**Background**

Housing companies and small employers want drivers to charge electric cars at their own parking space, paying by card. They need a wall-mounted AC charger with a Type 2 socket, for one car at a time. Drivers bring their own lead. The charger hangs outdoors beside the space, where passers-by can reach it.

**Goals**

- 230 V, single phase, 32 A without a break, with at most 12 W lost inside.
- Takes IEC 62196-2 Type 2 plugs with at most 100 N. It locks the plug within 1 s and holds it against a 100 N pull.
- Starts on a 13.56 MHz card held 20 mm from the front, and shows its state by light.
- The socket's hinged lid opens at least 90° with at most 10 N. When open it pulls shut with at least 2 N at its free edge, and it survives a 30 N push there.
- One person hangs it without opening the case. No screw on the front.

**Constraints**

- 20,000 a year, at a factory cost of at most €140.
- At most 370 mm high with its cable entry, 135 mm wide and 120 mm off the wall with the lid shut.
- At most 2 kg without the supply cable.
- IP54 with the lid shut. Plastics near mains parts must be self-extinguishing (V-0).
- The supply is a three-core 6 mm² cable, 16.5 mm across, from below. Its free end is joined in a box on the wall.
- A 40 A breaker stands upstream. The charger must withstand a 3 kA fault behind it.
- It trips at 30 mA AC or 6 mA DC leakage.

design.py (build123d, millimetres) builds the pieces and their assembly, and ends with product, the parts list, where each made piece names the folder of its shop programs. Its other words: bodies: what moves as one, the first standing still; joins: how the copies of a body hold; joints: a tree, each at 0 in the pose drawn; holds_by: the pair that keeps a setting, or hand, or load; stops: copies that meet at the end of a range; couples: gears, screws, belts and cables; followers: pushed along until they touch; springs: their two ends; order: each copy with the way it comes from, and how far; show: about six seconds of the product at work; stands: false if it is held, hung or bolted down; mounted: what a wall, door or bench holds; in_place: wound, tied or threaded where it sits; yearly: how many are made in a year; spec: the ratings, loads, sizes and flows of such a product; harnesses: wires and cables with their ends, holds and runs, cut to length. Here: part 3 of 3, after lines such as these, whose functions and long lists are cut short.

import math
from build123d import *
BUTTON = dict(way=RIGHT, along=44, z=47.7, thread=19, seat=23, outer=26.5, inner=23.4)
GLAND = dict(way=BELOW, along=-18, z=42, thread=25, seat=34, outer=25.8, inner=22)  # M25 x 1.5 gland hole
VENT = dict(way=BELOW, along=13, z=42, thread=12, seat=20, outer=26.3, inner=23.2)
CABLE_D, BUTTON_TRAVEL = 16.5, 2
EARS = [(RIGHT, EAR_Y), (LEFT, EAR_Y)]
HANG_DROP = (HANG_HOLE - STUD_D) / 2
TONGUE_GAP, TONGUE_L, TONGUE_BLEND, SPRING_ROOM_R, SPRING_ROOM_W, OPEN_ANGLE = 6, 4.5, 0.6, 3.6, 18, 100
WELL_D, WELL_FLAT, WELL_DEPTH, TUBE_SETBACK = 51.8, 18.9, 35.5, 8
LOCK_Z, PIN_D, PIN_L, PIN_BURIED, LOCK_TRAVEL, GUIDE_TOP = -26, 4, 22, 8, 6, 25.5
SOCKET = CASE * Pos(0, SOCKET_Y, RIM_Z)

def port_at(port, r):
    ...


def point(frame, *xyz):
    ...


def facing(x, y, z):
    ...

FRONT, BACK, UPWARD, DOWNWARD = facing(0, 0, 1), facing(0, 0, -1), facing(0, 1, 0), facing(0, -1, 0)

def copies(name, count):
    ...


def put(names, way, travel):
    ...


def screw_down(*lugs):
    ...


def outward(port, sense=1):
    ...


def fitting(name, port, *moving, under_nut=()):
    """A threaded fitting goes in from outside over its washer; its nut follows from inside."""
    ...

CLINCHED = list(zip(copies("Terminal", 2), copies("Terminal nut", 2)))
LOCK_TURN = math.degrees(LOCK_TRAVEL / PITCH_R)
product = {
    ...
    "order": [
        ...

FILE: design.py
        {"group": "front", "steps": [
            {"put": ["Cover-1"]}, put(copies("Insert", 6), BACK, 15), put("Light guide-1", BACK, 25), put("Fascia-1", FRONT, 10),
            put(copies("Bezel seal", 4), FRONT, 10), put("@bezel", FRONT, 20),
            put("Socket gasket-1", BACK, 25), put("@socket", BACK, 45), put(copies("Socket screw", 4), BACK, 55),
            put("Front board-1", BACK, 45), put(copies("Front board screw", 4), BACK, 20), put("Cover gasket-1", BACK, 50)]},
        *[{"group": name, "steps": [{"put": [name]}, put(nut, BACK, 10)]} for name, nut in CLINCHED],
        {"group": "board", "steps": [
            {"put": ["Power board-1"]}, *[put(f"@{name}", FRONT, 10) for name, _ in CLINCHED], put(["Current transformer-1", "Leakage sensor-1"], FRONT, 10)]},
        {"group": "bracket", "steps": [{"put": ["Wall plate-1"]}, put(copies("Wall screw", 3), FRONT, 65)]},

        {"put": ["Body-1"]}, put("@board", FRONT, 80), put(copies("Board screw", 6), FRONT, 80),
        put(["Relay-1", *copies("Relay terminal", 4)], FRONT, 80), put(copies("Relay screw", 2), FRONT, 80),
        *fitting("Gland", GLAND), *fitting("Vent", VENT), *fitting("Button", BUTTON, "Button cap-1", under_nut=["Earth tag-1"]),
        put(copies("Hanging stud", 2), BACK, 20),
        # The supply cable is threaded, its lugs are screwed down, and its sheath is clamped
        {"put": ["Supply cable-1"], "in_place": "threaded"}, *screw_down(1, 2, 5), put("Cable saddle-1", FRONT, 45), put(copies("Saddle screw", 2), FRONT, 55),
        # The cover stands open on the body's top end while the socket's wires are threaded, screwed down and clamped, and its leads plugged
        *screw_down(3, 4, 6), put("Wire clamp-1", FRONT, 70), put(copies("Clamp screw", 2), FRONT, 70),
        put("@front", FRONT, 55), put(copies("Post seal", 6), BACK, 65), put(copies("Cover screw", 6), BACK, 75),
        {"put": ["@bracket"], "path": [facing(0, -HANG_DROP, 0), facing(0, 0, -25)]},
        *[put(f"Side screw-{k + 1}", facing(*way), 25) for k, (way, _) in enumerate(EARS)],
    ],
    "show": [{"move": {"flap": OPEN_ANGLE}, "seconds": 1.5}, {"move": {"motor": LOCK_TURN}, "seconds": 0.6}, {"light": True, "seconds": 1.3},
             {"move": {"button": BUTTON_TRAVEL}, "seconds": 0.3}, {"move": {"button": 0}, "seconds": 0.3},
             {"move": {"motor": 0}, "seconds": 0.6}, {"move": {"flap": 0}, "seconds": 1.2}],
    "stands": False,
    "mounted": ["Wall plate-1", *copies("Wall screw", 3)],
    "spec": {
        # Fault current and IP number are targets; the installation's 40 A breaker is the main path's only fuse
        "volts": 230, "amps": 32, "hz": 50, "watts": 7360, "ka": 3, "watts_lost": 9, "ip": "IP54",
        "mates": [["Socket insulator-1", "type 2 female", point(SOCKET, 0, 0, -TUBE_SETBACK), FRONT], ["Body-1", "gland hole M25", point(port_at(GLAND, GLAND["outer"])), outward(GLAND)]],
        "loads": [{"on": "Socket insulator-1", "newtons": 100, "way": FRONT, "at": point(SOCKET)}, {"joint": "flap", "newtons": 30}],
        "work": [{"drive": "motor", "by": "motor", "out": "lock", "travel": LOCK_TRAVEL, "newtons": 10, "rated": 150}],  # on the stops the driver's 0.12 A limit holds it to about 100
    },
}
